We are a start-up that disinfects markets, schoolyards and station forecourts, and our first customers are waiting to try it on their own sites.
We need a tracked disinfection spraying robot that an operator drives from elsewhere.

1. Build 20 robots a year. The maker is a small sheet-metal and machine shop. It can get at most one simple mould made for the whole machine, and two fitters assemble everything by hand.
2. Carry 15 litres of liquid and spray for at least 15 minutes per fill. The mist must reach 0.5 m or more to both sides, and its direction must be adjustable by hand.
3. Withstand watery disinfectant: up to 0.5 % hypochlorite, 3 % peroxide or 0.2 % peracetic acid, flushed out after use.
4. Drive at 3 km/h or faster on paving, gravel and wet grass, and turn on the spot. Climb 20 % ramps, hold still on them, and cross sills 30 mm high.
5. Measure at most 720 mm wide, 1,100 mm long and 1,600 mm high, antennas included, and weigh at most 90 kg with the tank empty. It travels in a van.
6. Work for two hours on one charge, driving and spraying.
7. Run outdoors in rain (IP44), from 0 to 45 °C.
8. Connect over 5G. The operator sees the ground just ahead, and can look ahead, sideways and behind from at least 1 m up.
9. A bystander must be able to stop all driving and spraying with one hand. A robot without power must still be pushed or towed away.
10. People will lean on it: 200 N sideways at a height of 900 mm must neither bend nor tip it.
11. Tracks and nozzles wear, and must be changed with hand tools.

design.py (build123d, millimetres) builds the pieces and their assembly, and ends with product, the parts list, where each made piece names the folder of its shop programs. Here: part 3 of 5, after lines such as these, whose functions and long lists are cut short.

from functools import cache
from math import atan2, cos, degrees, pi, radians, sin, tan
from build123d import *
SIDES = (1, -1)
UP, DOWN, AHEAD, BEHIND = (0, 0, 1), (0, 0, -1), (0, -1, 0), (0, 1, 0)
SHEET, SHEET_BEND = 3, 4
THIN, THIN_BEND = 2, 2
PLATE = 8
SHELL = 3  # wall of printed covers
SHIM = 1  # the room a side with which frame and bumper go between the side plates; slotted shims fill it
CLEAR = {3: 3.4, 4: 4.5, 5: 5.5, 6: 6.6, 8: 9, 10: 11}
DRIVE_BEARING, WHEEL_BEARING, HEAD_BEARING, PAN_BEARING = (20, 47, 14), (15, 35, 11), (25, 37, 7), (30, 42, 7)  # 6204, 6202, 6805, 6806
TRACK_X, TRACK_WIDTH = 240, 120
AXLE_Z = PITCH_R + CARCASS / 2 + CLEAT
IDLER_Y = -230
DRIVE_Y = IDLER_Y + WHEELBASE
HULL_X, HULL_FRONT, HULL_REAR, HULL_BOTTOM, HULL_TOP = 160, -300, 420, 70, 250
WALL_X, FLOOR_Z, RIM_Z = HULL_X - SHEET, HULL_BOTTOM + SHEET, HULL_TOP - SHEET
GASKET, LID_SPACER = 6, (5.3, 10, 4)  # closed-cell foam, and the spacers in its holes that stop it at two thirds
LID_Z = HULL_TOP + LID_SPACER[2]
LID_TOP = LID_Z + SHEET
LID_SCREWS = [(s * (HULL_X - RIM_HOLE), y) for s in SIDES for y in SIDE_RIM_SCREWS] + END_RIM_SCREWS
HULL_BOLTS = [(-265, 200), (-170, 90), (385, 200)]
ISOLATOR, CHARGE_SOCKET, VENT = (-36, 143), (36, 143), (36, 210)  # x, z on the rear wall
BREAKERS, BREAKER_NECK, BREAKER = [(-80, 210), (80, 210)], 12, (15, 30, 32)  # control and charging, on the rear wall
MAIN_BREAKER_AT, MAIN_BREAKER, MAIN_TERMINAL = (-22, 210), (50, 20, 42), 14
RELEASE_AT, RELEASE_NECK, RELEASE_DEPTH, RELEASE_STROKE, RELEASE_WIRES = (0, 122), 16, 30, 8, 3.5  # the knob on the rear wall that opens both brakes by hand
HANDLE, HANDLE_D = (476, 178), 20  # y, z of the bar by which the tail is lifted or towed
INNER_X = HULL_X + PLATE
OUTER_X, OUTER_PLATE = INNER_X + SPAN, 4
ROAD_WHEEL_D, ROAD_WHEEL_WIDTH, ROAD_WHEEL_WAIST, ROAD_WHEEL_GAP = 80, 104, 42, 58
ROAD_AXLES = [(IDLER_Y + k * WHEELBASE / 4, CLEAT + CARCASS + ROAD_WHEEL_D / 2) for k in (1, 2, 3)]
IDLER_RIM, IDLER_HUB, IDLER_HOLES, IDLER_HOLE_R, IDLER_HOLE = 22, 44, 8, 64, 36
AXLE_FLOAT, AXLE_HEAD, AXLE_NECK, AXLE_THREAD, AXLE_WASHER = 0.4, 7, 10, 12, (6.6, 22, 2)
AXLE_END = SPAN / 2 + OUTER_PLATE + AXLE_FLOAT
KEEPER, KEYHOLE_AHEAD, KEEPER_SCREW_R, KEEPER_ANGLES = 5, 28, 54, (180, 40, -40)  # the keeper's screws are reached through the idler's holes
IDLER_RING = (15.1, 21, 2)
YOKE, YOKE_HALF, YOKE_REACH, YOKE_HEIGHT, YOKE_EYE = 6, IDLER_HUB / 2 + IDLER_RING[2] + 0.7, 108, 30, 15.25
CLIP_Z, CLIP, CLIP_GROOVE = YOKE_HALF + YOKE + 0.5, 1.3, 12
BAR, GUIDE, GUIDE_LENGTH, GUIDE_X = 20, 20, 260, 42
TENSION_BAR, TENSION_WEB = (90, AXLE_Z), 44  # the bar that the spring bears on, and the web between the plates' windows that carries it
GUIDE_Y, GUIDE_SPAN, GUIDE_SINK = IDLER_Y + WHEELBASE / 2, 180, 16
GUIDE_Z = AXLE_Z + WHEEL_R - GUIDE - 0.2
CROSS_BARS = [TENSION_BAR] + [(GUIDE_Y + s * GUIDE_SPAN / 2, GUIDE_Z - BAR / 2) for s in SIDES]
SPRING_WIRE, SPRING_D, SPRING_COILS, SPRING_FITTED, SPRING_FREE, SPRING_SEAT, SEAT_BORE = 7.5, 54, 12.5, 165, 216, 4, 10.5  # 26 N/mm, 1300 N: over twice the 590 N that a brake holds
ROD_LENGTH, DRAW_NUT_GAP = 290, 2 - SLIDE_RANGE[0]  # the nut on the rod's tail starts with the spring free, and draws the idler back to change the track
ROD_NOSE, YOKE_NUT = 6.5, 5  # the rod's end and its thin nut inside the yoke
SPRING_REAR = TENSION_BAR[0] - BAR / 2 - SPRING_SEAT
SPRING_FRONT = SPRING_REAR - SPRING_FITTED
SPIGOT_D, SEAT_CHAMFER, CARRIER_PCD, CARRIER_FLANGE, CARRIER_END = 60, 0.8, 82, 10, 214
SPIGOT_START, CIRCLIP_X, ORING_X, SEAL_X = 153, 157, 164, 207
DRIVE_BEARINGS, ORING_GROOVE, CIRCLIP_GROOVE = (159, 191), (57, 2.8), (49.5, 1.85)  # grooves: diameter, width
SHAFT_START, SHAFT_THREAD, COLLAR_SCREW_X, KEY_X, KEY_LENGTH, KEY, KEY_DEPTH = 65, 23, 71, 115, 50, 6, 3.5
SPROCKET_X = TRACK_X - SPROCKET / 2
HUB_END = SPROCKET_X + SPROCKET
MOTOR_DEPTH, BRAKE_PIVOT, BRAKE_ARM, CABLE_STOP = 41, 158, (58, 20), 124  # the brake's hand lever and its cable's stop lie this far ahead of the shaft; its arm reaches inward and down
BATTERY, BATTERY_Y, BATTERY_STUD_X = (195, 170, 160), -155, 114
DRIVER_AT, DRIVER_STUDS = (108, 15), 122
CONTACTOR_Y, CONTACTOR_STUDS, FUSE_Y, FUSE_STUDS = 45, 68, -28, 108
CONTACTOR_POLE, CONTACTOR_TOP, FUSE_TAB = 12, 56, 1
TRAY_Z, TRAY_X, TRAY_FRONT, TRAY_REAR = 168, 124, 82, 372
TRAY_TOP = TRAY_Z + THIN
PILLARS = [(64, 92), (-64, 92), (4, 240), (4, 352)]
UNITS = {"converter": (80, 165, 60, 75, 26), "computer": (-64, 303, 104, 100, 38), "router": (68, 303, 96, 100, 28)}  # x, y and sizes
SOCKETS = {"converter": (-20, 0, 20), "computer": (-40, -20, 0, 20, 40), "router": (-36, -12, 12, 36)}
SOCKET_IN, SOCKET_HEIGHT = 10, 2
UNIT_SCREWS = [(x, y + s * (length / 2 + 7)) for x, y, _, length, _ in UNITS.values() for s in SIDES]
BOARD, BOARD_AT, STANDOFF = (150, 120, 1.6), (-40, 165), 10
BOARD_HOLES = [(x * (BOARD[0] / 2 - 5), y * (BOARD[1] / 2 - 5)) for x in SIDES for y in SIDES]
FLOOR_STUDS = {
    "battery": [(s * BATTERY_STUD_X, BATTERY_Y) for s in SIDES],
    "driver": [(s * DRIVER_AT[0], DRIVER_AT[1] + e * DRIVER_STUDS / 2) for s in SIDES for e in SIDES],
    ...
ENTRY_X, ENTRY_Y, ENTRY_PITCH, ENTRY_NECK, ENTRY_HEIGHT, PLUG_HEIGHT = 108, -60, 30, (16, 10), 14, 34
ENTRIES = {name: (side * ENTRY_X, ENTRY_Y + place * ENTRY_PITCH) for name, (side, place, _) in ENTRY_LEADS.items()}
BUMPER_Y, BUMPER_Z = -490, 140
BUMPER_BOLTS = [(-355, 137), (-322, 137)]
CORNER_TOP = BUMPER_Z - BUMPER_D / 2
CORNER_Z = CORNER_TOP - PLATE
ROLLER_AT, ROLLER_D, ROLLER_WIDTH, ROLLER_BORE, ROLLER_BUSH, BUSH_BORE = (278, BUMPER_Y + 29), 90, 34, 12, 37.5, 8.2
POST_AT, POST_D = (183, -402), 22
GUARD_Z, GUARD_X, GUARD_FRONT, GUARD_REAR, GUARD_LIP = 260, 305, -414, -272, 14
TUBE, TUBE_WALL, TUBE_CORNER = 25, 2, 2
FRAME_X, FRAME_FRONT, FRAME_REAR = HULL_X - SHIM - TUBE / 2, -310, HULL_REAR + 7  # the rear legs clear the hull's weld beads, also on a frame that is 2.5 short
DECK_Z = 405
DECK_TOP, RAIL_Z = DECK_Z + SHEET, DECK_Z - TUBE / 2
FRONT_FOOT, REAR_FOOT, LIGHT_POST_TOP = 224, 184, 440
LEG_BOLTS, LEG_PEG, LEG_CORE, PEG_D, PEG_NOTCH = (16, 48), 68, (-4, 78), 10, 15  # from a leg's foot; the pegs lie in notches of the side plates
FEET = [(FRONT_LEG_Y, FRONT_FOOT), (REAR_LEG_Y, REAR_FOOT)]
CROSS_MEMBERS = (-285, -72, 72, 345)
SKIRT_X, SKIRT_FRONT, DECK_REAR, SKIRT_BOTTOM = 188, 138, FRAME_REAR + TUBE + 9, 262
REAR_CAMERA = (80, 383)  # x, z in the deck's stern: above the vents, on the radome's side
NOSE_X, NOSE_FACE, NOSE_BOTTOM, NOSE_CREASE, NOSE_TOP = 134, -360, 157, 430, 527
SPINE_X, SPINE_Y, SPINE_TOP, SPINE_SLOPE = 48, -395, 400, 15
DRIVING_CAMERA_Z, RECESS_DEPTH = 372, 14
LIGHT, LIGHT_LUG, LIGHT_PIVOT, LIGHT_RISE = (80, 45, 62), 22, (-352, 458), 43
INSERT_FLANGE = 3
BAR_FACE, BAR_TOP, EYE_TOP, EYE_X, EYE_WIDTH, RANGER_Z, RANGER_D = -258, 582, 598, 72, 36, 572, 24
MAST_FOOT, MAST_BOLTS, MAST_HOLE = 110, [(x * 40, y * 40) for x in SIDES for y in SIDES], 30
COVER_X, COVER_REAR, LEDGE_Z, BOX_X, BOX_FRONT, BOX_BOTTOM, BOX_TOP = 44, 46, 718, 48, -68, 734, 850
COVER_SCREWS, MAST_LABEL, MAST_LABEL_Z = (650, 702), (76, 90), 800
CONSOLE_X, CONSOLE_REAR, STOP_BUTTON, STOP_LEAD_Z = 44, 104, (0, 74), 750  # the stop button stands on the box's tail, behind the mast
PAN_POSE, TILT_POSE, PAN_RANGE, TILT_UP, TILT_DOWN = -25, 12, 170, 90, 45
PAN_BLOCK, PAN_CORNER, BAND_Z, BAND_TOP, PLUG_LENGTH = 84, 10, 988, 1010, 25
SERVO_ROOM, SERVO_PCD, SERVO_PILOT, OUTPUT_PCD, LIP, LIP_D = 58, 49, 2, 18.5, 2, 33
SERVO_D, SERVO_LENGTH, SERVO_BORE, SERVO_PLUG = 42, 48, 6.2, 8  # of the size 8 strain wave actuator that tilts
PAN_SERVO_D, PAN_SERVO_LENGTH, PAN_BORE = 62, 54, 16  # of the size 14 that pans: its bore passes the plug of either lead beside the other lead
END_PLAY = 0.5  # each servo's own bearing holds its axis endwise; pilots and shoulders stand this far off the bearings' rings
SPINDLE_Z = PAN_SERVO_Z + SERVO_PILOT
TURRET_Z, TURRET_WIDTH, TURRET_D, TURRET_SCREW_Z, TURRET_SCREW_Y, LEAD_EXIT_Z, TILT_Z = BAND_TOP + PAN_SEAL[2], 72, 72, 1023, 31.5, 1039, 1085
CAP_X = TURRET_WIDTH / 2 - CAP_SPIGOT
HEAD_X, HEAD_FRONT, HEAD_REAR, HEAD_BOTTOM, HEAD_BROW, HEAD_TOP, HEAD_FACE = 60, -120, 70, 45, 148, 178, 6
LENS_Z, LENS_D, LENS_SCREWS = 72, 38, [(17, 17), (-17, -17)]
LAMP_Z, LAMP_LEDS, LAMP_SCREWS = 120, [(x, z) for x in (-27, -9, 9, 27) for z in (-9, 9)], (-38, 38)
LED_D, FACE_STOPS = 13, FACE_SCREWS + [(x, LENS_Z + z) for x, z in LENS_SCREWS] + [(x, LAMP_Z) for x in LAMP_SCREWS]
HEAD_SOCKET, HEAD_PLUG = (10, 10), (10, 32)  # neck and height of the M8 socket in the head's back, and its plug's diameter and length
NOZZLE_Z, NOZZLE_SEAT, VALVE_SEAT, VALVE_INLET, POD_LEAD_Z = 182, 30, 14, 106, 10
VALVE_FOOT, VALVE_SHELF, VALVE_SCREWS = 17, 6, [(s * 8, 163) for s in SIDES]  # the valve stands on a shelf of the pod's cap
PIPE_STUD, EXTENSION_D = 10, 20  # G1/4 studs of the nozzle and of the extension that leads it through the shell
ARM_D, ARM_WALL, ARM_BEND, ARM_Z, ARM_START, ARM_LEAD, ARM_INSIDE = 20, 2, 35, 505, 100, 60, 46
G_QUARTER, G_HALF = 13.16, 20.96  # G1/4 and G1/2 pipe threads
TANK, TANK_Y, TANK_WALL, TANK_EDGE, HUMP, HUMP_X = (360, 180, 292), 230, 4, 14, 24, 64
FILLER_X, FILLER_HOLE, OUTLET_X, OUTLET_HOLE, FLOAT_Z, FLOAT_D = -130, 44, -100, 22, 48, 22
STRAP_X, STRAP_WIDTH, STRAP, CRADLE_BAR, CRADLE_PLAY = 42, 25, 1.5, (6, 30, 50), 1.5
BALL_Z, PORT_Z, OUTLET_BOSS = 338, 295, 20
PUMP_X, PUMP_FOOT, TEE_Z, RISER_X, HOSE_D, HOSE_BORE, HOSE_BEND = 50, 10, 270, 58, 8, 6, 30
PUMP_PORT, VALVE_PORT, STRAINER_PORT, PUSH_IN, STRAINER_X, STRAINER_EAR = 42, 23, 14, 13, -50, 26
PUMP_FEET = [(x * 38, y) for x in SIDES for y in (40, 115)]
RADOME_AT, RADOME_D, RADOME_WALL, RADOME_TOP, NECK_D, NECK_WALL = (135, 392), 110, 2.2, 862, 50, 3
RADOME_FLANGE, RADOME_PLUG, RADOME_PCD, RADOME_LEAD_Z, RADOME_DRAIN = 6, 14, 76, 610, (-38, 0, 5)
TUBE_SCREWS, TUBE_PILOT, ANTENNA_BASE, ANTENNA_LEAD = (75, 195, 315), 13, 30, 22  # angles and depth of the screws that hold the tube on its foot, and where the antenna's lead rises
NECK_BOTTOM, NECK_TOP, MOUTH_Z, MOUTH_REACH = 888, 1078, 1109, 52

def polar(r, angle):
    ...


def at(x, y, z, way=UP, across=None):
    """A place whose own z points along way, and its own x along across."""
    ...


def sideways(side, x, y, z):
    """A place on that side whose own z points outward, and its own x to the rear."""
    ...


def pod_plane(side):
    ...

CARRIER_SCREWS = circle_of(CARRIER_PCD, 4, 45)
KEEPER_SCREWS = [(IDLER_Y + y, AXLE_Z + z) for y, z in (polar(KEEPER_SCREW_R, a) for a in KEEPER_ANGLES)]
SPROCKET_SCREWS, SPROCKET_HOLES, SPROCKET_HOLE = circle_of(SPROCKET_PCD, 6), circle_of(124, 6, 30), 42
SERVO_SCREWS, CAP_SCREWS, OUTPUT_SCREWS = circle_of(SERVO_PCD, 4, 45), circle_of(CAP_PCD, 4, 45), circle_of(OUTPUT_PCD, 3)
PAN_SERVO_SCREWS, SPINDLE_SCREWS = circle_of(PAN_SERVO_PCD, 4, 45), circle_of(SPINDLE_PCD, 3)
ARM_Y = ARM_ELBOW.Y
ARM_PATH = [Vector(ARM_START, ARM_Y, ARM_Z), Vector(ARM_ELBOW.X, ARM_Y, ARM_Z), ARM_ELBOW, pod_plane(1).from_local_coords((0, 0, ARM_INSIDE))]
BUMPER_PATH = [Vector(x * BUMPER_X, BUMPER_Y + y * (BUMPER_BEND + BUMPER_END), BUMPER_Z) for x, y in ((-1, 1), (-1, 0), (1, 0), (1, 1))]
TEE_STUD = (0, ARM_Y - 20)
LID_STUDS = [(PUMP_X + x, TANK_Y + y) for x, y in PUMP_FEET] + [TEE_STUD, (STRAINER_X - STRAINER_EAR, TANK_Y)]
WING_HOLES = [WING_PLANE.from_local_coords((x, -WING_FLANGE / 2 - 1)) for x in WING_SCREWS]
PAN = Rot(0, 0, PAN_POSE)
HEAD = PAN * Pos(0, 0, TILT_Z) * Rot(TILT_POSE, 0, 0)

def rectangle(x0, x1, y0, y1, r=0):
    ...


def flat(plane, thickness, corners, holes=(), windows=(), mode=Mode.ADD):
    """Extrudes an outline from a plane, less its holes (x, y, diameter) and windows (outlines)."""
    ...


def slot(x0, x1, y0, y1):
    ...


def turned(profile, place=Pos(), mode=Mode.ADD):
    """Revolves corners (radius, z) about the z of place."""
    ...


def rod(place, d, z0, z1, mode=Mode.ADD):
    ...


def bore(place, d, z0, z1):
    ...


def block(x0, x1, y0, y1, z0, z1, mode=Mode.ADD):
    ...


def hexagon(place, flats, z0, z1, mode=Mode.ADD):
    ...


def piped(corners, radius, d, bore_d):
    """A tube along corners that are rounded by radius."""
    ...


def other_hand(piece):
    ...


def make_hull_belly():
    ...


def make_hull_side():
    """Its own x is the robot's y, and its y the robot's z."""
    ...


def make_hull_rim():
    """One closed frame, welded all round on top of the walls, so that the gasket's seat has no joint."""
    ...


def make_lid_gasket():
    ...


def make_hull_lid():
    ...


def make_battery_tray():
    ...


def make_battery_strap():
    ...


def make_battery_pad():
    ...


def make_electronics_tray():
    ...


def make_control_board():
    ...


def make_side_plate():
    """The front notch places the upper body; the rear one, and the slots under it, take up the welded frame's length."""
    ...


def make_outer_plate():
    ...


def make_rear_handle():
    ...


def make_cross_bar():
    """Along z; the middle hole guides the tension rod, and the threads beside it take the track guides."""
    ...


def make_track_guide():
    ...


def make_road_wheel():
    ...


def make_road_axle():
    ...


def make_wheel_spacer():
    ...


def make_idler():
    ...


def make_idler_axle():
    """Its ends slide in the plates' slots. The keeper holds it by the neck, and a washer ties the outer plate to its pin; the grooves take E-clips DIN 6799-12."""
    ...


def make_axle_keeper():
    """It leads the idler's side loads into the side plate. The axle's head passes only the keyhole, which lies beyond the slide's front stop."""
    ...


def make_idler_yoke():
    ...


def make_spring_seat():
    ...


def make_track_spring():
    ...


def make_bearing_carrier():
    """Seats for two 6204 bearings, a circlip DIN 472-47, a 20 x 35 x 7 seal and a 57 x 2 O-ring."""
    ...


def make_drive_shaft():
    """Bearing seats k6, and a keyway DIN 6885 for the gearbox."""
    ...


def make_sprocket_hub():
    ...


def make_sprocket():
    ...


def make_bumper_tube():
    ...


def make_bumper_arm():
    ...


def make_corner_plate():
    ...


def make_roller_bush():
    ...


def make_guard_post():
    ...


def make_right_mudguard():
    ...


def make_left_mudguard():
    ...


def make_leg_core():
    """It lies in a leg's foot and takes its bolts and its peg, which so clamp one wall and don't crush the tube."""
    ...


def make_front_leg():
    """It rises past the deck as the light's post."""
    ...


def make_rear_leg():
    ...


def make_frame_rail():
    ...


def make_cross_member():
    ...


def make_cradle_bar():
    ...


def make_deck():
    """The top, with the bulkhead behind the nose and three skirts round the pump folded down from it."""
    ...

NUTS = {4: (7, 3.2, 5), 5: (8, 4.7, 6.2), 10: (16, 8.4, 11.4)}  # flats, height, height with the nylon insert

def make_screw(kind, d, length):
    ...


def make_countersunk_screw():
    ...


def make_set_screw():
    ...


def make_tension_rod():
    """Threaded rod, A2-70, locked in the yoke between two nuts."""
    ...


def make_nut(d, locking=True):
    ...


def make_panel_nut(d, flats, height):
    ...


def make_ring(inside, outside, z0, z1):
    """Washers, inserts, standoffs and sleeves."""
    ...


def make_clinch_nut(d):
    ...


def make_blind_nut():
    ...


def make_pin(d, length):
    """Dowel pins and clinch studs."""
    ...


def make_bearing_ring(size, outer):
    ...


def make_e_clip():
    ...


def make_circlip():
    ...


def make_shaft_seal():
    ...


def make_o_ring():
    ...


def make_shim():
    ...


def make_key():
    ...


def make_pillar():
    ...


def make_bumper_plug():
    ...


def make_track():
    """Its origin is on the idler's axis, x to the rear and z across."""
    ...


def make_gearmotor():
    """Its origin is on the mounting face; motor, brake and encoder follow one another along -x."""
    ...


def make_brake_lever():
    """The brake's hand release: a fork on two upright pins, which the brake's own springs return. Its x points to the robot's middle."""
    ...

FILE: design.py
def make_brake_release():
    """The knob's guide, on whose far end both cables' sheaths stand; its twist lock, seal and switch aren't drawn."""
    with BuildPart() as part:
        add(panel_unit(RELEASE_NECK, RELEASE_DEPTH + 4, [(11, 0), (11, 3, -1), (6, 3), (6, 12, -1), (0, 12)]))
        bore(Pos(), 6.1, -RELEASE_DEPTH, 12)
        bore(Pos(), 12.2, -RELEASE_DEPTH, RELEASE_STROKE + 4 - RELEASE_DEPTH)
        for x, y in pair(RELEASE_WIRES, 0):
            bore(Pos(x, y, 0), 4.5, -RELEASE_DEPTH - 4, -RELEASE_DEPTH)
    return part.part


def make_release_knob():
    with BuildPart() as part:
        turned([(0, -RELEASE_DEPTH), (6, -RELEASE_DEPTH), (6, 4 - RELEASE_DEPTH), (3, 4 - RELEASE_DEPTH), (3, 28), (13, 28, 2), (13, 38, 3), (0, 38)])
    return part.part


def make_gearbox_output():
    with BuildPart() as part:
        turned(rectangle(10, 15, SHAFT_START - WALL_X, SPIGOT_START - WALL_X - 0.5))
        block(0, 12.8, -KEY / 2, KEY / 2, SHAFT_START - WALL_X, 0, Mode.SUBTRACT)
        for way in (AHEAD, BEHIND):
            bore(at(0, 0, COLLAR_SCREW_X - WALL_X, way), 6, 0, 15)
    return part.part


def servo_case(d, length, bore_d, bearing, screws):
    """With the angled plug of its lead on its back; its pilot enters the bearing's seat."""
    pilot, r, hollow, seat, output = SERVO_PILOT - END_PLAY, d / 2, bore_d / 2, bearing[1] / 2, bearing[0] / 2 + 1.55
    with BuildPart() as part:
        turned([(hollow, -length), (r, -length, -1), (r, -4), (r + 7, -4), (r + 7, 0), (seat - 0.02, 0), (seat - 0.02, pilot), (seat - 2, pilot), (seat - 2, 0), (output, 0), (output, -8.1), (hollow, -8.1)])
        block(servo_plug(bore_d) - 4, servo_plug(bore_d) + 4, -4, 4, -length - SERVO_PLUG, -length)
        for x, y in screws:
            bore(Pos(x, y, 0), CLEAR[3], -4, 0)
    return part.part


def servo_plug(bore_d):
    """How far the plug's middle lies from the axis."""
    return max(10, bore_d / 2 + 5)


def servo_flange(bore_d, bearing, screws):
    r = bearing[0] / 2 - 0.5
    with BuildPart() as part:
        turned([(bore_d / 2, -8), (r + 2, -8), (r + 2, 0), (r, 0), (r, SERVO_PILOT), (bore_d / 2, SERVO_PILOT)])
        for x, y in screws:
            bore(Pos(x, y, 0), 3, -8, SERVO_PILOT)
    return part.part


def make_servo():
    return servo_case(SERVO_D, SERVO_LENGTH, SERVO_BORE, HEAD_BEARING, SERVO_SCREWS)


def make_servo_output():
    return servo_flange(SERVO_BORE, HEAD_BEARING, OUTPUT_SCREWS)


def make_pan_servo():
    return servo_case(PAN_SERVO_D, PAN_SERVO_LENGTH, PAN_BORE, PAN_BEARING, PAN_SERVO_SCREWS)


def make_pan_servo_output():
    return servo_flange(PAN_BORE, PAN_BEARING, SPINDLE_SCREWS)


def make_roller():
    r, w = ROLLER_D / 2, ROLLER_WIDTH
    with BuildPart() as part:
        turned([(ROLLER_BORE / 2, 0), (14, 0), (17, 5), (27, 5), (30, 0), (r, 0, 11), (r, w, 11), (30, w), (27, w - 5), (17, w - 5), (14, w), (ROLLER_BORE / 2, w)])
    return part.part


def make_battery():
    w, d, h = BATTERY
    with BuildPart() as part:
        flat(Plane.XY, h, rectangle(-w / 2, w / 2, -d / 2, d / 2, 8))
        chamfer(part.edges().filter_by(Plane.XY), 3)
        for s in SIDES:
            rod(at(s * 36, d / 2, h - 30, BEHIND), 16, 0, 10)
    return part.part


def make_motor_driver():
    with BuildPart() as part:
        flat(Plane.XY, 3, rectangle(-35, 35, -68, 68, 4), [(0, s * DRIVER_STUDS / 2, CLEAR[5]) for s in SIDES])
        block(-35, 35, -52, 52, 3, 30)
        for y in (-40, -14, 14, 40):
            block(-20, 20, y - 7, y + 7, 30, 38)
    return part.part


def make_contactor():
    with BuildPart() as part:
        flat(Plane.XY, 3, slot(-42, 42, -14, 14), [(s * CONTACTOR_STUDS / 2, 0, CLEAR[5]) for s in SIDES])
        turned([(0, 0), (25, 0), (25, 48, 3), (0, 48)])
        for s in SIDES:
            rod(Pos(s * CONTACTOR_POLE, 0, 0), 14, 48, CONTACTOR_TOP)
        bore(Pos(CONTACTOR_POLE, 0, CONTACTOR_TOP), 5, -10, 0)
        block(-5, 5, 12, 20, 48, 54)
    return part.part


def make_precharge_fuse():
    """A blade fuse in a holder whose ring tongue lies on the contactor's load terminal."""
    with BuildPart() as part:
        flat(Plane.XY, FUSE_TAB, slot(-6, 6, -20, 6), [(0, 0, CLEAR[5])])
        flat(Plane.XY, 12, rectangle(-7, 7, -35, -11, 2))
    return part.part


def make_fuse_block():
    with BuildPart() as part:
        flat(Plane.XY, 3, rectangle(-62, 62, -20, 20, 4), [(s * FUSE_STUDS / 2, 0, CLEAR[5]) for s in SIDES])
        block(-46, 46, -20, 20, 3, 22)
        for x, y in ((-36, -10), (-36, 10), (36, -10), (36, 10), (-12, 10), (-12, -10)):
            rod(Pos(x, y, 22), 12, 0, 6)
    return part.part


def boxed_unit(name):
    """A cased unit with two ears, and its sockets on top."""
    _, _, w, d, h = UNITS[name]
    with BuildPart() as part:
        flat(Plane.XY, h, rectangle(-w / 2, w / 2, -d / 2, d / 2, 3))
        flat(Plane.XY, 2, rectangle(-14, 14, -d / 2 - 13, d / 2 + 13, 3), [(0, s * (d / 2 + 7), CLEAR[4]) for s in SIDES])
        for x in SOCKETS[name]:
            block(x - 7, x + 7, SOCKET_IN - d / 2 - 6, SOCKET_IN - d / 2 + 6, h, h + SOCKET_HEIGHT)
        for y in range(-12, 32, 8):
            block(6 - w / 2, w / 2 - 6, y - 1.5, y + 1.5, h - 4, h, Mode.SUBTRACT)
    return part.part


def make_converter():
    return boxed_unit("converter")


def make_computer():
    return boxed_unit("computer")


def make_router():
    return boxed_unit("router")


def panel_unit(d, behind, front):
    """A unit with a threaded neck, on a panel's face at z = 0."""
    with BuildPart() as part:
        turned([(0, -behind), (d / 2, -behind, -0.5), (d / 2, 0), *front])
    return part.part


def make_lid_socket():
    with BuildPart() as part:
        add(panel_unit(*ENTRY_NECK, [(7.25, 0), (7.25, ENTRY_HEIGHT, -0.5), (6, ENTRY_HEIGHT), (6, ENTRY_HEIGHT - 9), (0, ENTRY_HEIGHT - 9)]))
        hexagon(Pos(), 18, 0, 4)
    return part.part


def make_lead_plug():
    return panel_unit(12, 8, [(7.5, 0, -0.5), (7.5, 9, -0.5), (6.5, 9), (6.5, 24), (4.5, PLUG_HEIGHT), (0, PLUG_HEIGHT)])


def make_head_socket():
    neck, height = HEAD_SOCKET
    with BuildPart() as part:
        add(panel_unit(neck, 9, [(5.2, 0), (5.2, height, -0.3), (4, height), (4, height - 7), (0, height - 7)]))
        hexagon(Pos(), 13, 0, 3)
    return part.part


def make_head_plug():
    r, length = HEAD_PLUG[0] / 2, HEAD_PLUG[1]
    return panel_unit(8, 6, [(r, 0, -0.3), (r, 7, -0.3), (r - 0.5, 7), (r - 0.5, 20), (3.5, length - 6), (0, length - 6)])


def make_isolator():
    with BuildPart() as part:
        add(panel_unit(32, 40, [(23, 0), (23, 6, 2), (15, 6), (15, 12), (0, 12)]))
        flat(Plane.XY.offset(12), 14, slot(-5, 5, -22, 22))
    return part.part


def make_charge_socket():
    return panel_unit(22, 24, [(15, 0), (15, 3), (12, 3), (12, 14, 2), (0, 14)])


def make_breaker(size=BREAKER):
    """Its neck passes the wall from inside; z = 0 is the wall's outer face."""
    w, h, depth = size
    with BuildPart() as part:
        block(-w / 2, w / 2, -h / 2, h / 2, -SHEET - depth, -SHEET)
        turned([(0, -SHEET), (BREAKER_NECK / 2, -SHEET), (BREAKER_NECK / 2, 6, -0.5), (3, 6), (3, 12, 1), (0, 12)])
    return part.part


def make_breaker_boot():
    with BuildPart() as part:
        hexagon(Pos(), 17, 0, 7)
        turned([(0, 7), (7, 7), (6, 16, 4), (0, 16)])
        turned([(0, 0), (BREAKER_NECK / 2, 0), (BREAKER_NECK / 2, 6.5), (4, 6.5), (4, 14, 2), (0, 14)], mode=Mode.SUBTRACT)
    return part.part


def make_vent_plug():
    return panel_unit(12, 10, [(8.5, 0), (8.5, 7, 2), (0, 7)])


def make_stop_button():
    return panel_unit(22, 48, [(15, 0), (15, 10), (10, 10), (10, 18), (20, 18), (20, 30, 7), (0, 30)])


def make_beacon_base():
    return panel_unit(22, 16, [(19, 0), (19, 12), (0, 12)])


def make_beacon_dome():
    with BuildPart() as part:
        turned([(0, 12), (22, 12), (21, 40, 10), (0, 40)])
    return part.part


def make_whip_antenna():
    """An SMA bulkhead along z, and the whip, set upright on its knuckle."""
    with BuildPart() as part:
        add(panel_unit(6.35, 10, [(6, 0), (6, 24, 3), (0, 24)]))
        turned([(0, 0), (5.5, 0), (5, 60), (3.5, 190, 3), (0, 190)], at(0, 0, 16, (0, *polar(1, TILT_POSE))))
    return part.part

def make_work_light():
    """Its origin is on the pivot."""
    w, d, h = LIGHT
    front = -d / 2 - 2
    with BuildPart() as part:
        flat(Plane.XZ.offset(-front - d), d, rectangle(-w / 2, w / 2, LIGHT_RISE - h / 2, LIGHT_RISE + h / 2, 8))
        for x in range(-30, 31, 10):
            block(x - 2.5, x + 2.5, front + 22, front + d, LIGHT_RISE - h / 2 + 22 * (x == 0), LIGHT_RISE + h / 2, Mode.SUBTRACT)
        flat(Plane.YZ.offset(-LIGHT_LUG / 2), LIGHT_LUG, [(-9, -9, 9), (9, -9, 9), (9, 14), (-9, 14)], [(0, 0, 6)])
        flat(Plane.XZ.offset(-front - 4), 4, rectangle(8 - w / 2, w / 2 - 8, LIGHT_RISE - h / 2 + 8, LIGHT_RISE + h / 2 - 8, 4), mode=Mode.SUBTRACT)
    return part.part


def make_light_lens():
    w, d, h = LIGHT
    with BuildPart() as part:
        flat(Plane.XZ.offset(d / 2 - 2), 2.5, rectangle(8 - w / 2, w / 2 - 8, LIGHT_RISE - h / 2 + 8, LIGHT_RISE + h / 2 - 8, 4))
        for x, z in [(x, z) for x in (-20, 0, 20) for z in (-11, 11)]:
            turned([(0, 0), (9, 0), (5, 1.4), (0, 1.4)], at(x, -d / 2 - 0.5, LIGHT_RISE + z, AHEAD))
    return part.part


def make_driving_camera():
    with BuildPart() as part:
        flat(Plane.XY.offset(-26), 26, rectangle(-19, 19, -15, 15, 3))
        turned([(0, 0), (9, 0), (9, 10, -1), (6, 10), (5, 8), (0, 9)])
        for s in SIDES:
            bore(Pos(s * 14, 0, 0), 3, -8, 0)
    return part.part


def make_ranger():
    return panel_unit(RANGER_D - 0.3, 22, [(14, 0), (14, 3, -1), (9, 3), (8, 2), (0, 2)])


def make_head_camera():
    with BuildPart() as part:
        flat(Plane.XY.offset(-56), 56, rectangle(-22, 22, -22, 22, 3))
        turned([(0, 0), (LENS_D / 2, 0), (LENS_D / 2, 14, -1), (12, 14), (11, 9), (0, 9)])
        block(-16, 16, -6, 14, -60, -56)
        for x, y in LENS_SCREWS:
            bore(Pos(x, y, 0), 3, -8, 0)
    return part.part


def make_head_lens():
    with BuildPart() as part:
        turned([(0, 9), (11, 9), (11, 10.5), (6, 12), (0, 12.5)])
    return part.part


def make_infrared_lamp():
    with BuildPart() as part:
        flat(Plane.XY.offset(-12), 12, rectangle(-42, 42, -18, 18, 3))
        block(-5, 5, -4, 4, -16, -12)
        for x, y in LAMP_LEDS:
            turned([(0, 0), (LED_D / 2, 0), (LED_D / 2, 10, 5), (0, 10)], Pos(x, y, 0))
        for x in LAMP_SCREWS:
            bore(Pos(x, 0, 0), 3, -8, 0)
    return part.part


def make_pod_valve():
    """Solenoid and anti-drip valve in an elbow, with a swivelling push-in inlet; drawn open."""
    with BuildPart() as part:
        turned([(0, VALVE_INLET - 14), (7, VALVE_INLET - 14, -1), (7, 110), (16, 110, 2), (16, 152, 2), (8, 152), (8, NOZZLE_Z), (0, NOZZLE_Z)])
        block(-10, VALVE_SEAT, -10, 10, NOZZLE_Z - 12, NOZZLE_Z + 12)
        block(-VALVE_SEAT, VALVE_SEAT, 0, VALVE_FOOT, NOZZLE_Z - 26, NOZZLE_Z - 12)
        for x, z in VALVE_SCREWS:
            bore(at(x, VALVE_FOOT, z, BEHIND), 4, -12, 0)
        block(-15, -8, -4, 4, 104, 110)
        bore(Pos(), HOSE_D, 0, VALVE_INLET)
        bore(Pos(), 5, 0, NOZZLE_Z + 2.5)
        bore(at(0, 0, NOZZLE_Z, (1, 0, 0)), G_QUARTER, 0, VALVE_SEAT)
    return part.part


def make_nozzle_extension():
    length = NOZZLE_SEAT - VALVE_SEAT
    with BuildPart() as part:
        turned([(0, -PIPE_STUD), (G_QUARTER / 2, -PIPE_STUD, -0.8), (G_QUARTER / 2, 0), (EXTENSION_D / 2, 0, -0.5), (EXTENSION_D / 2, length, -0.5), (0, length)])
        bore(Pos(0, 0, length), G_QUARTER, -PIPE_STUD - 1, 0)
        hexagon(Pos(), 6, -PIPE_STUD, length, Mode.SUBTRACT)
    return part.part


def make_nozzle():
    with BuildPart() as part:
        turned([(2.5, -PIPE_STUD), (G_QUARTER / 2, -PIPE_STUD, -0.8), (G_QUARTER / 2, 0), (20, 0, 1), (19, 17, 4), (11, 19), (7, 29, 2), (0.75, 29), (0.75, 26), (2.5, 23)])
        with PolarLocations(21, 10):
            Cylinder(3, 40, mode=Mode.SUBTRACT)
    return part.part


def make_pump():
    """Its origin is on the lid, under the ports; the liquid crosses the head from -x to +x."""
    height = PORT_Z - LID_TOP
    ports = at(0, 0, height, (1, 0, 0))
    with BuildPart() as part:
        flat(Plane.XZ.offset(-28), 56, rectangle(-35, 35, height - 30, height + 30, 10))
        turned([(0, 28), (30, 28), (30, 135, 5), (0, 135)], at(0, 0, height, BEHIND))
        block(-18, 18, -52, -28, height - 16, height + 16)
        block(-38, 38, PUMP_FEET[0][1] - 8, PUMP_FEET[1][1] + 8, PUMP_FOOT - 3, PUMP_FOOT)
        block(-14, 14, 32, 125, PUMP_FOOT, height - 20)
        for x, y in PUMP_FEET:
            rod(Pos(x, y, 0), 18, 0, PUMP_FOOT)
            bore(Pos(x, y, 0), CLEAR[5], 0, PUMP_FOOT)
        rod(ports, 15, -PUMP_PORT - PUSH_IN, PUMP_PORT + PUSH_IN)
        bore(ports, HOSE_BORE, -PUMP_PORT, PUMP_PORT)
        for s in SIDES:
            bore(ports, HOSE_D, s * PUMP_PORT, s * (PUMP_PORT + PUSH_IN))
    return part.part


def make_tee():
    height = TEE_Z - LID_TOP
    with BuildPart() as part:
        block(-8, 8, -8, 8, 0, height + 8)
        flat(Plane.XY, 10, rectangle(-8, 8, -28, 0, 3), [(0, TEE_STUD[1] - ARM_Y, CLEAR[5])])
        block(-4, 4, -4, 4, height - 4, height + 4, Mode.SUBTRACT)
        for way in ((1, 0, 0), (-1, 0, 0), BEHIND):
            rod(at(0, 0, height, way), 14, 8, 22)
            bore(at(0, 0, height, way), HOSE_BORE, 0, 9)
            bore(at(0, 0, height, way), HOSE_D, 9, 22)
    return part.part


def make_line_strainer():
    """It stands on a foot, and its bowl faces the rear; the bowl's thread and the mesh in it aren't drawn."""
    floor = LID_TOP - PORT_Z
    with BuildPart() as part:
        turned([(0, -13), (17, -13, 4), (17, 14), (19, 14, 1), (19, 26, 1), (16, 26), (15, 64, 6), (0, 64)], at(0, 0, 0, BEHIND))
        block(-8, 8, -8, 8, floor, -13)
        flat(Plane.XY.offset(floor), PUMP_FOOT, rectangle(-STRAINER_EAR - 8, 0, -8, 8, 3), [(-STRAINER_EAR, 0, CLEAR[5])])
        for port, seat in ((at(0, 0, 0, AHEAD), VALVE_PORT), (at(0, 0, 0, (1, 0, 0)), STRAINER_PORT)):
            rod(port, 15, 10, seat + PUSH_IN)
            bore(port, HOSE_BORE, 0, seat)
            bore(port, HOSE_D, seat, seat + PUSH_IN)
        bore(at(0, 0, 0, BEHIND), 24, -9, 60)
    return part.part


def make_pump_hose():
    return make_ring(HOSE_BORE, HOSE_D, STRAINER_X + STRAINER_PORT, PUMP_X - PUMP_PORT)


def make_suction_hose():
    corners = [(OUTLET_X, TANK_Y - VALVE_PORT), (OUTLET_X, 185), (OUTLET_X - 13, 125), (STRAINER_X + 13, 125), (STRAINER_X, 185), (STRAINER_X, TANK_Y - VALVE_PORT)]
    with BuildPart() as part:
        piped([(x, y, PORT_Z) for x, y in corners], HOSE_BEND, HOSE_D, HOSE_BORE)
    return part.part


def make_delivery_hose():
    corners = [(PUMP_X + PUMP_PORT, TANK_Y), (138, TANK_Y), (138, 170), (64, 130), (64, -130)]
    with BuildPart() as part:
        piped([(x, y, PORT_Z) for x, y in corners] + [(0, -130, TEE_Z), (0, ARM_Y + 9, TEE_Z)], HOSE_BEND, HOSE_D, HOSE_BORE)
    return part.part


@cache
def make_right_pod_hose():
    corners = [(9, ARM_Y, TEE_Z), (RISER_X, ARM_Y, TEE_Z), (RISER_X, ARM_Y, ARM_Z), *ARM_PATH[1:3], pod_plane(1).from_local_coords((0, 0, VALVE_INLET))]
    with BuildPart() as part:
        piped(corners, ARM_BEND, HOSE_D, HOSE_BORE)
    return part.part


def make_left_pod_hose():
    return other_hand(make_right_pod_hose())


def make_tank_outlet():
    with BuildPart() as part:
        turned([(G_HALF / 2, -OUTLET_BOSS), (15, -OUTLET_BOSS), (15, -3), (22, -3), (22, 0), (OUTLET_HOLE / 2 - 0.1, 0), (OUTLET_HOLE / 2 - 0.1, 36, 4), (0, 36), (0, 34), (8, 34), (8, -6), (G_HALF / 2, -6)])
        for angle in (0, 60, 120):
            with Locations(Pos(0, 0, 18) * Rot(0, 0, angle)):
                Box(24, 2.5, 26, mode=Mode.SUBTRACT)
    return part.part


def make_ball_valve():
    """Its origin is the ball's centre; two lugs stop the lever."""
    top, port, stem = DECK_TOP - OUTLET_BOSS - BALL_Z, at(0, 0, PORT_Z - BALL_Z, AHEAD), at(0, 0, 0, (-1, 0, 0))
    with BuildPart() as part:
        turned([(0, PORT_Z - BALL_Z - 12), (12, PORT_Z - BALL_Z - 12, 4), (12, -20), (16, -16), (16, 16), (13, 20), (13, top), (G_HALF / 2, top), (G_HALF / 2, top + 13, -1), (0, top + 13)])
        rod(stem, 40, 14, 21)
        block(-27, -21, -10, -6, -16, -10)
        block(-27, -21, 10, 16, 6, 10)
        rod(port, 15, 0, VALVE_PORT + PUSH_IN)
        bore(Pos(), 10, PORT_Z - BALL_Z - 4, top + 13)
        bore(port, HOSE_BORE, 0, VALVE_PORT)
        bore(port, HOSE_D, VALVE_PORT, VALVE_PORT + PUSH_IN)
        Sphere(10.03, mode=Mode.SUBTRACT)
        bore(stem, 8.06, 0, 21)
    return part.part


def make_valve_lever():
    with BuildPart() as part:
        Sphere(10)
        rod(at(0, 0, 0, (-1, 0, 0)), 8, 0, 23)
        flat(Plane.YZ.offset(-27), 5, slot(-6, 6, -52, 6))
        bore(Pos(), 10, -10, 10)
    return part.part


def make_filler_neck():
    with BuildPart() as part:
        turned([(19, -TANK_WALL), (FILLER_HOLE / 2 - 0.1, -TANK_WALL), (FILLER_HOLE / 2 - 0.1, 0), (31, 0), (31, 3), (27, 3), (27, 20, -1), (19, 20)])
    return part.part


def make_fill_filter():
    with BuildPart() as part:
        turned([(0, -50), (16, -50), (18, 20), (25, 20), (25, 21.5), (16.5, 21.5), (14.5, -48.5), (0, -48.5)])
        for angle in (0, 45, 90, 135):
            with Locations(Pos(0, 0, -26) * Rot(0, 0, angle)):
                Box(40, 2, 36, mode=Mode.SUBTRACT)
    return part.part


def make_tank_cap():
    with BuildPart() as part:
        turned([(27, 5), (34, 5), (33, 28, 5), (1, 28), (1, 21.5), (27, 21.5)])
        with PolarLocations(35, 16):
            Cylinder(2.5, 60, mode=Mode.SUBTRACT)
    return part.part


def make_float_switch():
    with BuildPart() as part:
        turned([(0, -72), (8.5, -72, 3), (8.5, 2), (14, 2), (14, 6, 2), (6, 6), (6, 12), (0, 12)])
    return part.part


def make_float_grommet():
    r = FLOAT_D / 2 + 0.3
    with BuildPart() as part:
        turned([(8.2, 2), (r + 4, 2, 1), (r + 4, 0), (r, 0), (r, -TANK_WALL - 0.5), (r + 1, -TANK_WALL - 0.5), (r - 1, -10), (8.2, -10)])
    return part.part


def make_tank_strap():
    half, top = TANK[1] / 2, TANK[2] + HUMP
    loop = lambda out: [(-half - out, -SHEET - out, out), (half + out, -SHEET - out, out), (half + out, top + out, TANK_EDGE + out), (-half - out, top + out, TANK_EDGE + out)]
    with BuildPart() as part:
        flat(Plane.YZ.offset(-STRAP_WIDTH / 2), STRAP_WIDTH, loop(STRAP), windows=[loop(0)])
        block(-16, 16, half + STRAP, half + 11, 170, 210)
    return part.part


def make_reducer():
    """Its origin is on top of the radome's tube."""
    pipe, neck, seat = RADOME_D / 2 + 0.1, NECK_D / 2 + 0.1, NECK_BOTTOM - RADOME_TOP
    with BuildPart() as part:
        turned([(pipe, -44), (pipe + 4, -44, -1), (pipe + 4, 14, 22), (neck + 4, 44, 4), (neck + 4, 50, -1), (neck, 50), (neck, seat), (neck - 3, seat), (neck - 3, seat - 3),
                (neck + 12, seat + 3), (pipe - 4, 8), (pipe - 4, 0), (pipe, 0)])
    return part.part


def make_elbow():
    """Its origin is where the two axes cross; the mouth faces -y."""
    socket, mouth, seat = NECK_D / 2 + 0.1, at(0, 0, 0, AHEAD), MOUTH_Z - NECK_TOP
    with BuildPart() as part:
        piped([(0, 0, -seat), (0, 0, 0), (0, -seat, 0)], 29, NECK_D + 4, NECK_D - 6)
        turned([(socket + 4, -seat, -1), (socket + 4, -seat - 22, -1), (socket, -seat - 22), (socket, -seat)])
        turned([(socket, seat), (socket + 7, seat, -3), (socket + 7, MOUTH_REACH, 2), (socket, MOUTH_REACH)], mouth)
    return part.part


def make_breather():
    r = NECK_D / 2 + 0.05
    with BuildPart() as part:
        turned([(0, 12), (r - 3, 12), (r - 3, 0), (r, 0), (r, 15), (0, 15)])
    return part.part


def make_radome_antenna():
    """The satellite patch lies face up under its cap; the lead is moulded into its base."""
    with BuildPart() as part:
        turned([(0, -14), (4, -14, -0.6), (4, 0), (28, 0), (28, ANTENNA_BASE, -1), (14, ANTENNA_BASE), (14, 380), (24, 380), (24, 400, 6), (0, 400)])
    return part.part


where = {}


def placed(name, piece, places=(Pos(),)):
    """The copies of a piece; their places are kept for the order of assembly."""
    where[name] = list(places)
    return [place * piece for place in where[name]]


def each_side(xs, spots):
    """Places that face outward at the stations xs of every spot (y, z), the right side's first."""
    return [sideways(s, x, y, z) for s in SIDES for y, z in spots for x in xs]


def turned_over(places):
    return [place * Rot(180, 0, 0) for place in places]


def level(spots, z, way=UP):
    return [at(x, y, z, way, (1, 0, 0)) for x, y in spots]


def pair(x, y):
    return [(s * x, y) for s in SIDES]


def upright_plates(x, thickness):
    return [Plane.YZ.offset(x).location, Plane.YZ.offset(-x - thickness).location]


if __name__ == "__main__":
    button, cap, tapping = (lambda d, length, kind=kind: make_screw(kind, d, length) for kind in ("button", "cap", "tapping"))
    drive, idler = [(DRIVE_Y, AXLE_Z)], [(IDLER_Y, AXLE_Z)]
    round_drive = lambda spots: [(DRIVE_Y + y, AXLE_Z + z) for y, z in spots]
    on_rod = lambda y, way: [at(s * TRACK_X, y, AXLE_Z, way) for s in SIDES]
    seats = lambda width, spots: [sideways(s, TRACK_X, y, z) * Rot(flip, 0, 0) * Pos(0, 0, width / 2 - WHEEL_BEARING[2]) for s in SIDES for y, z in spots for flip in (180, 0)]
    guides = [(s * TRACK_X + e * GUIDE_X, GUIDE_Y) for s in SIDES for e in SIDES]
    legs = lambda x, y, z: [at(s * x, y, z, UP, (s, 0, 0)) for s in SIDES]
    leg_bolts = [(y, foot + z) for y, foot in FEET for z in LEG_BOLTS]
    standoffs = [(BOARD_AT[0] + x, BOARD_AT[1] + y) for x, y in BOARD_HOLES]
    wing_holes = [(s * p.X, p.Y) for s in SIDES for p in WING_HOLES]
    rear_wall = lambda spot: [at(spot[0], HULL_REAR, spot[1], BEHIND, (1, 0, 0))]
    behind_panel = lambda name: [p * at(0, 0, -SHEET, DOWN) for p in where[name]]
    on_floor, battery_z, light_z = FLOOR_Z + 3, FLOOR_Z + THIN, LIGHT_POST_TOP + INSERT_FLANGE
    driving_camera = at(0, SPINE_Y + RECESS_DEPTH + SHELL, DRIVING_CAMERA_Z, AHEAD, (1, 0, 0))
    rear_camera = at(REAR_CAMERA[0], DECK_REAR + SHEET_BEND, REAR_CAMERA[1], BEHIND, (1, 0, 0))
    mast_label, button_cover = (at(0, y, MAST_LABEL_Z, out, (1, 0, 0)) for y, out in ((BOX_FRONT, AHEAD), (CONSOLE_REAR, BEHIND)))
    shims = lambda spots, slot_way: [at(s * (HULL_X - SHIM), y, z, (s, 0, 0), slot_way) for s in SIDES for y, z in spots]
    tilt_caps = [PAN * at(s * CAP_X, 0, TILT_Z, (s, 0, 0), DOWN) for s in SIDES]
    head_camera, lamp = (HEAD * at(0, HEAD_FRONT, z, AHEAD, (1, 0, 0)) for z in (LENS_Z, LAMP_Z))
    pods = [pod_plane(s).location for s in SIDES]
    arm_flanges = [at(s * NOSE_X, ARM_Y, ARM_Z, (s, 0, 0), (0, s, 0)) for s in SIDES]
    pan_bearings = level([(0, 0)], SPINDLE_Z) + level([(0, 0)], BAND_TOP - LIP - PAN_BEARING[2])
    filler = Pos(FILLER_X, TANK_Y, DECK_TOP + TANK[2])
    cradle_z, cradle_off = DECK_TOP + CRADLE_BAR[1] / 2, CRADLE_BAR[0] / 2 + CRADLE_PLAY
    radome_floor = DECK_TOP + RADOME_FLANGE

    assembly = Compound(children=[
        *placed("Hull belly", make_hull_belly()),  # Hull belly
        *placed("Hull side", make_hull_side(), upright_plates(WALL_X, SHEET)),  # Hull side
        *placed("Hull rim", make_hull_rim(), [Pos(0, 0, RIM_Z)]),  # Hull rim
        *placed("Rim nut", make_blind_nut(), level(LID_SCREWS, RIM_Z, DOWN)),  # Rim nut
        *placed("Hull nut", make_clinch_nut(8), turned_over(each_side([WALL_X], HULL_BOLTS))),  # Hull nut
        *placed("Floor stud", make_pin(5, 16), level(sum(FLOOR_STUDS.values(), []), HULL_BOTTOM)),  # Floor stud
        *placed("Side plate", make_side_plate(), upright_plates(HULL_X, PLATE)),  # Side plate
        *placed("Hull bolt", button(8, 20), each_side([INNER_X], HULL_BOLTS)),  # Hull bolt
        *placed("Rear handle", make_rear_handle(), [sideways(1, 0, *HANDLE)]),  # Rear handle
        *placed("Handle screw", button(8, 20), each_side([INNER_X], [HANDLE])),  # Handle screw
        *placed("Gearmotor", make_gearmotor(), each_side([WALL_X], drive)),  # Gearmotor
        *placed("Gearbox output", make_gearbox_output(), each_side([WALL_X], drive)),  # Gearbox output
        *placed("Brake lever", make_brake_lever(), [at(s * (WALL_X - MOTOR_DEPTH), DRIVE_Y - BRAKE_PIVOT, AXLE_Z, UP, (-s, 0, 0)) for s in SIDES]),  # Brake lever
        *placed("Bearing carrier", make_bearing_carrier(), each_side([INNER_X], drive)),  # Bearing carrier
        *placed("Drive shaft", make_drive_shaft(), each_side([INNER_X], drive)),  # Drive shaft
        *placed("Drive bearing inner ring", make_bearing_ring(DRIVE_BEARING, False), each_side(DRIVE_BEARINGS, drive)),  # Drive bearing inner ring
        *placed("Drive bearing outer ring", make_bearing_ring(DRIVE_BEARING, True), each_side(DRIVE_BEARINGS, drive)),  # Drive bearing outer ring
        *placed("Circlip", make_circlip(), each_side([CIRCLIP_X + 0.05], drive)),  # Circlip
        *placed("Shaft seal", make_shaft_seal(), each_side([SEAL_X], drive)),  # Shaft seal
        *placed("Carrier O-ring", make_o_ring(), each_side([ORING_X], drive)),  # Carrier O-ring
        *placed("Drive key", make_key(), each_side([KEY_X], drive)),  # Drive key
        *placed("Collar screw", make_set_screw(), level(pair(COLLAR_SCREW_X, DRIVE_Y), AXLE_Z + DRIVE_BEARING[0] / 2 + 5.99)),  # Collar screw
        *placed("Carrier screw", cap(6, 35), each_side([INNER_X + CARRIER_FLANGE], round_drive(CARRIER_SCREWS))),  # Carrier screw
        *placed("Sprocket hub", make_sprocket_hub(), each_side([SPROCKET_X], drive)),  # Sprocket hub
        *placed("Sprocket", make_sprocket(), each_side([SPROCKET_X], drive)),  # Sprocket
        *placed("Sprocket washer", make_ring(6.4, 12, 0, 1.6), each_side([HUB_END], round_drive(SPROCKET_SCREWS))),  # Sprocket washer
        *placed("Sprocket screw", cap(6, 25), each_side([HUB_END + 1.6], round_drive(SPROCKET_SCREWS))),  # Sprocket screw
        *placed("Shaft washer", make_ring(8.4, 24, 0, 2), each_side([HUB_END], drive)),  # Shaft washer
        *placed("Shaft lock washer", make_ring(8.7, 13.5, 0, 2.5), each_side([HUB_END + 2], drive)),  # Shaft lock washer
        *placed("Shaft screw", cap(8, 25), each_side([HUB_END + 4.5], drive)),  # Shaft screw
        *placed("Road axle", make_road_axle(), each_side([TRACK_X], ROAD_AXLES)),  # Road axle
        *placed("Axle screw", button(8, 20), turned_over(each_side([HULL_X], ROAD_AXLES))),  # Axle screw
        *placed("Road wheel", make_road_wheel(), each_side([TRACK_X], ROAD_AXLES)),  # Road wheel
        *placed("Wheel bearing inner ring", make_bearing_ring(WHEEL_BEARING, False), seats(ROAD_WHEEL_WIDTH, ROAD_AXLES)),  # Wheel bearing inner ring
        *placed("Wheel bearing outer ring", make_bearing_ring(WHEEL_BEARING, True), seats(ROAD_WHEEL_WIDTH, ROAD_AXLES)),  # Wheel bearing outer ring
        *placed("Idler", make_idler(), each_side([TRACK_X], idler)),  # Idler
        *placed("Idler bearing inner ring", make_bearing_ring(WHEEL_BEARING, False), seats(IDLER_HUB, idler)),  # Idler bearing inner ring
        *placed("Idler bearing outer ring", make_bearing_ring(WHEEL_BEARING, True), seats(IDLER_HUB, idler)),  # Idler bearing outer ring
        *placed("Wheel spacer", make_wheel_spacer(), [p * Pos(0, 0, WHEEL_BEARING[2]) for p in where["Wheel bearing inner ring"]]),  # Wheel spacer
        *placed("Idler ring", make_ring(*IDLER_RING[:2], 0, IDLER_RING[2]), [p * Pos(0, 0, WHEEL_BEARING[2]) for p in where["Idler bearing inner ring"]]),  # Idler ring
        *placed("Idler axle", make_idler_axle(), each_side([TRACK_X], idler)),  # Idler axle
        *placed("Axle keeper", make_axle_keeper(), upright_plates(INNER_X, KEEPER)),  # Axle keeper
        *placed("Keeper screw", button(5, 12), each_side([INNER_X + KEEPER], KEEPER_SCREWS)),  # Keeper screw
        *placed("Idler yoke", make_idler_yoke(), each_side([TRACK_X], idler)),  # Idler yoke
        *placed("Idler clip", make_e_clip(), each_side([TRACK_X - CLIP_Z - CLIP, TRACK_X + CLIP_Z], idler)),  # Idler clip
        *placed("Tension rod", make_tension_rod(), on_rod(IDLER_Y + YOKE_REACH - ROD_NOSE, AHEAD)),  # Tension rod
        *placed("Yoke nut", make_panel_nut(10, NUTS[10][0], YOKE_NUT), on_rod(IDLER_Y + YOKE_REACH, AHEAD)),  # Yoke nut
        *placed("Rod nut", make_nut(10, False), on_rod(IDLER_Y + YOKE_REACH + YOKE, BEHIND)),  # Rod nut
        *placed("Adjusting nut", make_nut(10), on_rod(SPRING_FRONT - SPRING_SEAT, AHEAD)),  # Adjusting nut
        *placed("Draw nut", make_nut(10), on_rod(TENSION_BAR[0] + BAR / 2 + DRAW_NUT_GAP, BEHIND)),  # Draw nut
        *placed("Spring seat", make_spring_seat(), on_rod(SPRING_FRONT - SPRING_SEAT, BEHIND) + on_rod(SPRING_REAR + SPRING_SEAT, AHEAD)),  # Spring seat
        *placed("Track spring", make_track_spring(), on_rod(SPRING_FRONT, BEHIND)),  # Track spring
        *placed("Cross bar", make_cross_bar(), each_side([TRACK_X], CROSS_BARS)),  # Cross bar
        *placed("Bar screw", button(8, 25), turned_over(each_side([WALL_X], CROSS_BARS))),  # Bar screw
        *placed("Track guide", make_track_guide(), level(guides, GUIDE_Z)),  # Track guide
        *placed("Guide screw", make_countersunk_screw(), level([(x, y + s * GUIDE_SPAN / 2) for x, y in guides for s in SIDES], GUIDE_Z + GUIDE - 1.28)),  # Guide screw
        *placed("Track", make_track(), each_side([TRACK_X], idler)),  # Track
        *placed("Outer plate", make_outer_plate(), upright_plates(OUTER_X, OUTER_PLATE)),  # Outer plate
        *placed("Outer screw", button(8, 20), each_side([OUTER_X + OUTER_PLATE], CROSS_BARS + ROAD_AXLES)),  # Outer screw
        *placed("Idler washer", make_ring(*AXLE_WASHER[:2], 0, AXLE_WASHER[2]), each_side([TRACK_X + AXLE_END], idler)),  # Idler washer
        *placed("Idler screw", button(6, 10), each_side([TRACK_X + AXLE_END + AXLE_WASHER[2]], idler)),  # Idler screw
        *placed("Bumper tube", make_bumper_tube(), [Pos(0, BUMPER_Y, BUMPER_Z)]),  # Bumper tube
        *placed("Bumper arm", make_bumper_arm(), upright_plates(HULL_X - SHIM - PLATE, PLATE)),  # Bumper arm
        *placed("Corner plate", make_corner_plate(), [Pos(0, 0, CORNER_Z), Pos(0, 0, CORNER_TOP) * Rot(0, 180, 0)]),  # Corner plate
        *placed("Bumper plug", make_bumper_plug(), [at(*BUMPER_PATH[k], BEHIND) for k in (-1, 0)]),  # Bumper plug
        *placed("Bumper bolt", button(8, 20), each_side([INNER_X], BUMPER_BOLTS)),  # Bumper bolt
        *placed("Shim", make_shim(), shims(BUMPER_BOLTS, DOWN) + shims(leg_bolts[:2], BEHIND) + shims(leg_bolts[2:], AHEAD)),  # Shim
        *placed("Roller bush", make_roller_bush(), level(pair(*ROLLER_AT), CORNER_Z, DOWN)),  # Roller bush
        *placed("Corner roller", make_roller(), level(pair(*ROLLER_AT), CORNER_Z - 3, DOWN)),  # Corner roller
        *placed("Roller washer", make_ring(8.4, 24, 0, 2), level(pair(*ROLLER_AT), CORNER_Z - ROLLER_BUSH, DOWN)),  # Roller washer
        *placed("Roller bolt", button(8, 50), level(pair(*ROLLER_AT), CORNER_Z - ROLLER_BUSH - 2, DOWN)),  # Roller bolt
        *placed("Guard post", make_guard_post(), level(pair(*POST_AT), CORNER_TOP)),  # Guard post
        *placed("Post screw", button(8, 20), level(pair(*POST_AT), CORNER_Z, DOWN)),  # Post screw
        *placed("Right mudguard", make_right_mudguard()),  # Right mudguard
        *placed("Left mudguard", make_left_mudguard()),  # Left mudguard
        *placed("Guard screw", button(8, 16), level(pair(*POST_AT), GUARD_Z + SHEET)),  # Guard screw
        *placed("Battery tray", make_battery_tray(), [Pos(0, BATTERY_Y, FLOOR_Z)]),  # Battery tray
        *placed("Battery", make_battery(), [Pos(0, BATTERY_Y, battery_z)]),  # Battery
        *placed("Battery pad", make_battery_pad(), [Pos(0, BATTERY_Y, battery_z + BATTERY[2])]),  # Battery pad
        *placed("Battery strap", make_battery_strap(), [Pos(0, BATTERY_Y, battery_z)]),  # Battery strap
        *placed("Motor driver", make_motor_driver(), level(pair(*DRIVER_AT), FLOOR_Z)),  # Motor driver
        *placed("Contactor", make_contactor(), [Pos(0, CONTACTOR_Y, FLOOR_Z)]),  # Contactor
        *placed("Precharge fuse", make_precharge_fuse(), [Pos(CONTACTOR_POLE, CONTACTOR_Y, FLOOR_Z + CONTACTOR_TOP)]),  # Precharge fuse
        *placed("Terminal screw", button(5, 8), [p * Pos(0, 0, FUSE_TAB) for p in where["Precharge fuse"]]),  # Terminal screw
        *placed("Fuse block", make_fuse_block(), [Pos(0, FUSE_Y, FLOOR_Z)]),  # Fuse block
        *placed("Floor nut", make_nut(5), level(FLOOR_STUDS["battery"], battery_z + SHEET) + level(FLOOR_STUDS["driver"] + FLOOR_STUDS["contactor"] + FLOOR_STUDS["fuse"], on_floor)),  # Floor nut
        *placed("Isolator", make_isolator(), rear_wall(ISOLATOR)),  # Isolator
        *placed("Isolator nut", make_panel_nut(32, 38, 6), behind_panel("Isolator")),  # Isolator nut
        *placed("Charge socket", make_charge_socket(), rear_wall(CHARGE_SOCKET)),  # Charge socket
        *placed("Socket nut", make_panel_nut(22, 27, 5), behind_panel("Charge socket")),  # Socket nut
        *placed("Vent plug", make_vent_plug(), rear_wall(VENT)),  # Vent plug
        *placed("Vent nut", make_panel_nut(12, 15, 4), behind_panel("Vent plug")),  # Vent nut
        *placed("Control breaker", make_breaker(), rear_wall(BREAKERS[0])),  # Control breaker
        *placed("Charging breaker", make_breaker(), rear_wall(BREAKERS[1])),  # Charging breaker
        *placed("Main breaker", make_breaker(MAIN_BREAKER), rear_wall(MAIN_BREAKER_AT)),  # Main breaker

        *placed("Breaker boot", make_breaker_boot(), where["Control breaker"] + where["Charging breaker"] + where["Main breaker"]),  # Breaker boot
        *placed("Brake release", make_brake_release(), rear_wall(RELEASE_AT)),  # Brake release
        *placed("Release knob", make_release_knob(), rear_wall(RELEASE_AT)),  # Release knob
        *placed("Release nut", make_panel_nut(RELEASE_NECK, 19, 3), behind_panel("Brake release")),  # Release nut
        *placed("Tray pillar", make_pillar(), level(PILLARS, FLOOR_Z)),  # Tray pillar
        *placed("Electronics tray", make_electronics_tray(), [Pos(0, 0, TRAY_Z)]),  # Electronics tray
        *placed("Tray screw", button(5, 12), level(PILLARS, TRAY_TOP)),  # Tray screw
        *placed("Tray nut", make_clinch_nut(4), level(UNIT_SCREWS, TRAY_Z, DOWN)),  # Tray nut
        *placed("Board standoff", make_ring(3, 4.2, 0, STANDOFF), level(standoffs, TRAY_Z)),  # Board standoff
        *placed("Control board", make_control_board(), [Pos(*BOARD_AT, TRAY_Z + STANDOFF)]),  # Control board
        *placed("Board screw", button(3, 8), level(standoffs, TRAY_Z + STANDOFF + BOARD[2])),  # Board screw
        *placed("Converter", make_converter(), [Pos(*UNITS["converter"][:2], TRAY_TOP)]),  # Converter
        *placed("Computer", make_computer(), [Pos(*UNITS["computer"][:2], TRAY_TOP)]),  # Computer
        *placed("Router", make_router(), [Pos(*UNITS["router"][:2], TRAY_TOP)]),  # Router
        *placed("Unit screw", button(4, 10), level(UNIT_SCREWS, TRAY_TOP + 2)),  # Unit screw
        *placed("Lid gasket", make_lid_gasket(), [Pos(0, 0, HULL_TOP)]),  # Lid gasket
        *placed("Lid spacer", make_ring(*LID_SPACER[:2], 0, LID_SPACER[2]), level(LID_SCREWS, HULL_TOP)),  # Lid spacer
        *placed("Hull lid", make_hull_lid(), [Pos(0, 0, LID_Z)]),  # Hull lid
        *placed("Lid screw", button(5, 16), level(LID_SCREWS, LID_TOP)),  # Lid screw
        *placed("Lid stud", make_pin(5, 20), level(LID_STUDS, LID_Z)),  # Lid stud
        *placed("Lid socket", make_lid_socket(), level(ENTRIES.values(), LID_TOP)),  # Lid socket
        *placed("Lid socket nut", make_panel_nut(ENTRY_NECK[0], 19, 3), behind_panel("Lid socket")),  # Lid socket nut
        *placed("Lead plug", make_lead_plug(), level(ENTRIES.values(), LID_TOP + ENTRY_HEIGHT)),  # Lead plug
        *placed("Pump", make_pump(), [Pos(PUMP_X, TANK_Y, LID_TOP)]),  # Pump
        *placed("Line strainer", make_line_strainer(), [Pos(STRAINER_X, TANK_Y, PORT_Z)]),  # Line strainer
        *placed("Hose tee", make_tee(), [Pos(0, ARM_Y, LID_TOP)]),  # Hose tee
        *placed("Pump nut", make_nut(5), level(LID_STUDS, LID_TOP + PUMP_FOOT)),  # Pump nut
        *placed("Deck", make_deck()),  # Deck
        *placed("Frame rail", make_frame_rail(), [at(s * FRAME_X, FRAME_FRONT, RAIL_Z, BEHIND, (1, 0, 0)) for s in SIDES]),  # Frame rail
        *placed("Cross member", make_cross_member(), [at(TUBE / 2 - FRAME_X, y, RAIL_Z, (1, 0, 0), AHEAD) for y in CROSS_MEMBERS]),  # Cross member
        *placed("Front leg", make_front_leg(), legs(FRAME_X, *FEET[0])),  # Front leg
        *placed("Rear leg", make_rear_leg(), legs(FRAME_X, *FEET[1])),  # Rear leg
        *placed("Leg core", make_leg_core(), [p for foot in FEET for p in legs(FRAME_X + TUBE / 2 - TUBE_WALL - BAR / 2, *foot)]),  # Leg core
        *placed("Leg peg", cap(6, 16), each_side([HULL_X - SHIM], [(y, foot + LEG_PEG) for y, foot in FEET])),  # Leg peg
        *placed("Cradle bar", make_cradle_bar(), [at(s * (TANK[0] / 2 + cradle_off), TANK_Y, cradle_z, BEHIND, (1, 0, 0)) for s in SIDES]
                + [at(0, TANK_Y + s * (TANK[1] / 2 + cradle_off), cradle_z, (1, 0, 0), BEHIND) for s in SIDES]),  # Cradle bar
        *placed("Leg bolt", button(8, 25), [sideways(s, INNER_X + SHEET * (spot == leg_bolts[0]), *spot) for s in SIDES for spot in leg_bolts]),  # Leg bolt
        *placed("Mast nut", make_clinch_nut(8), level(MAST_BOLTS, DECK_Z, DOWN)),  # Mast nut
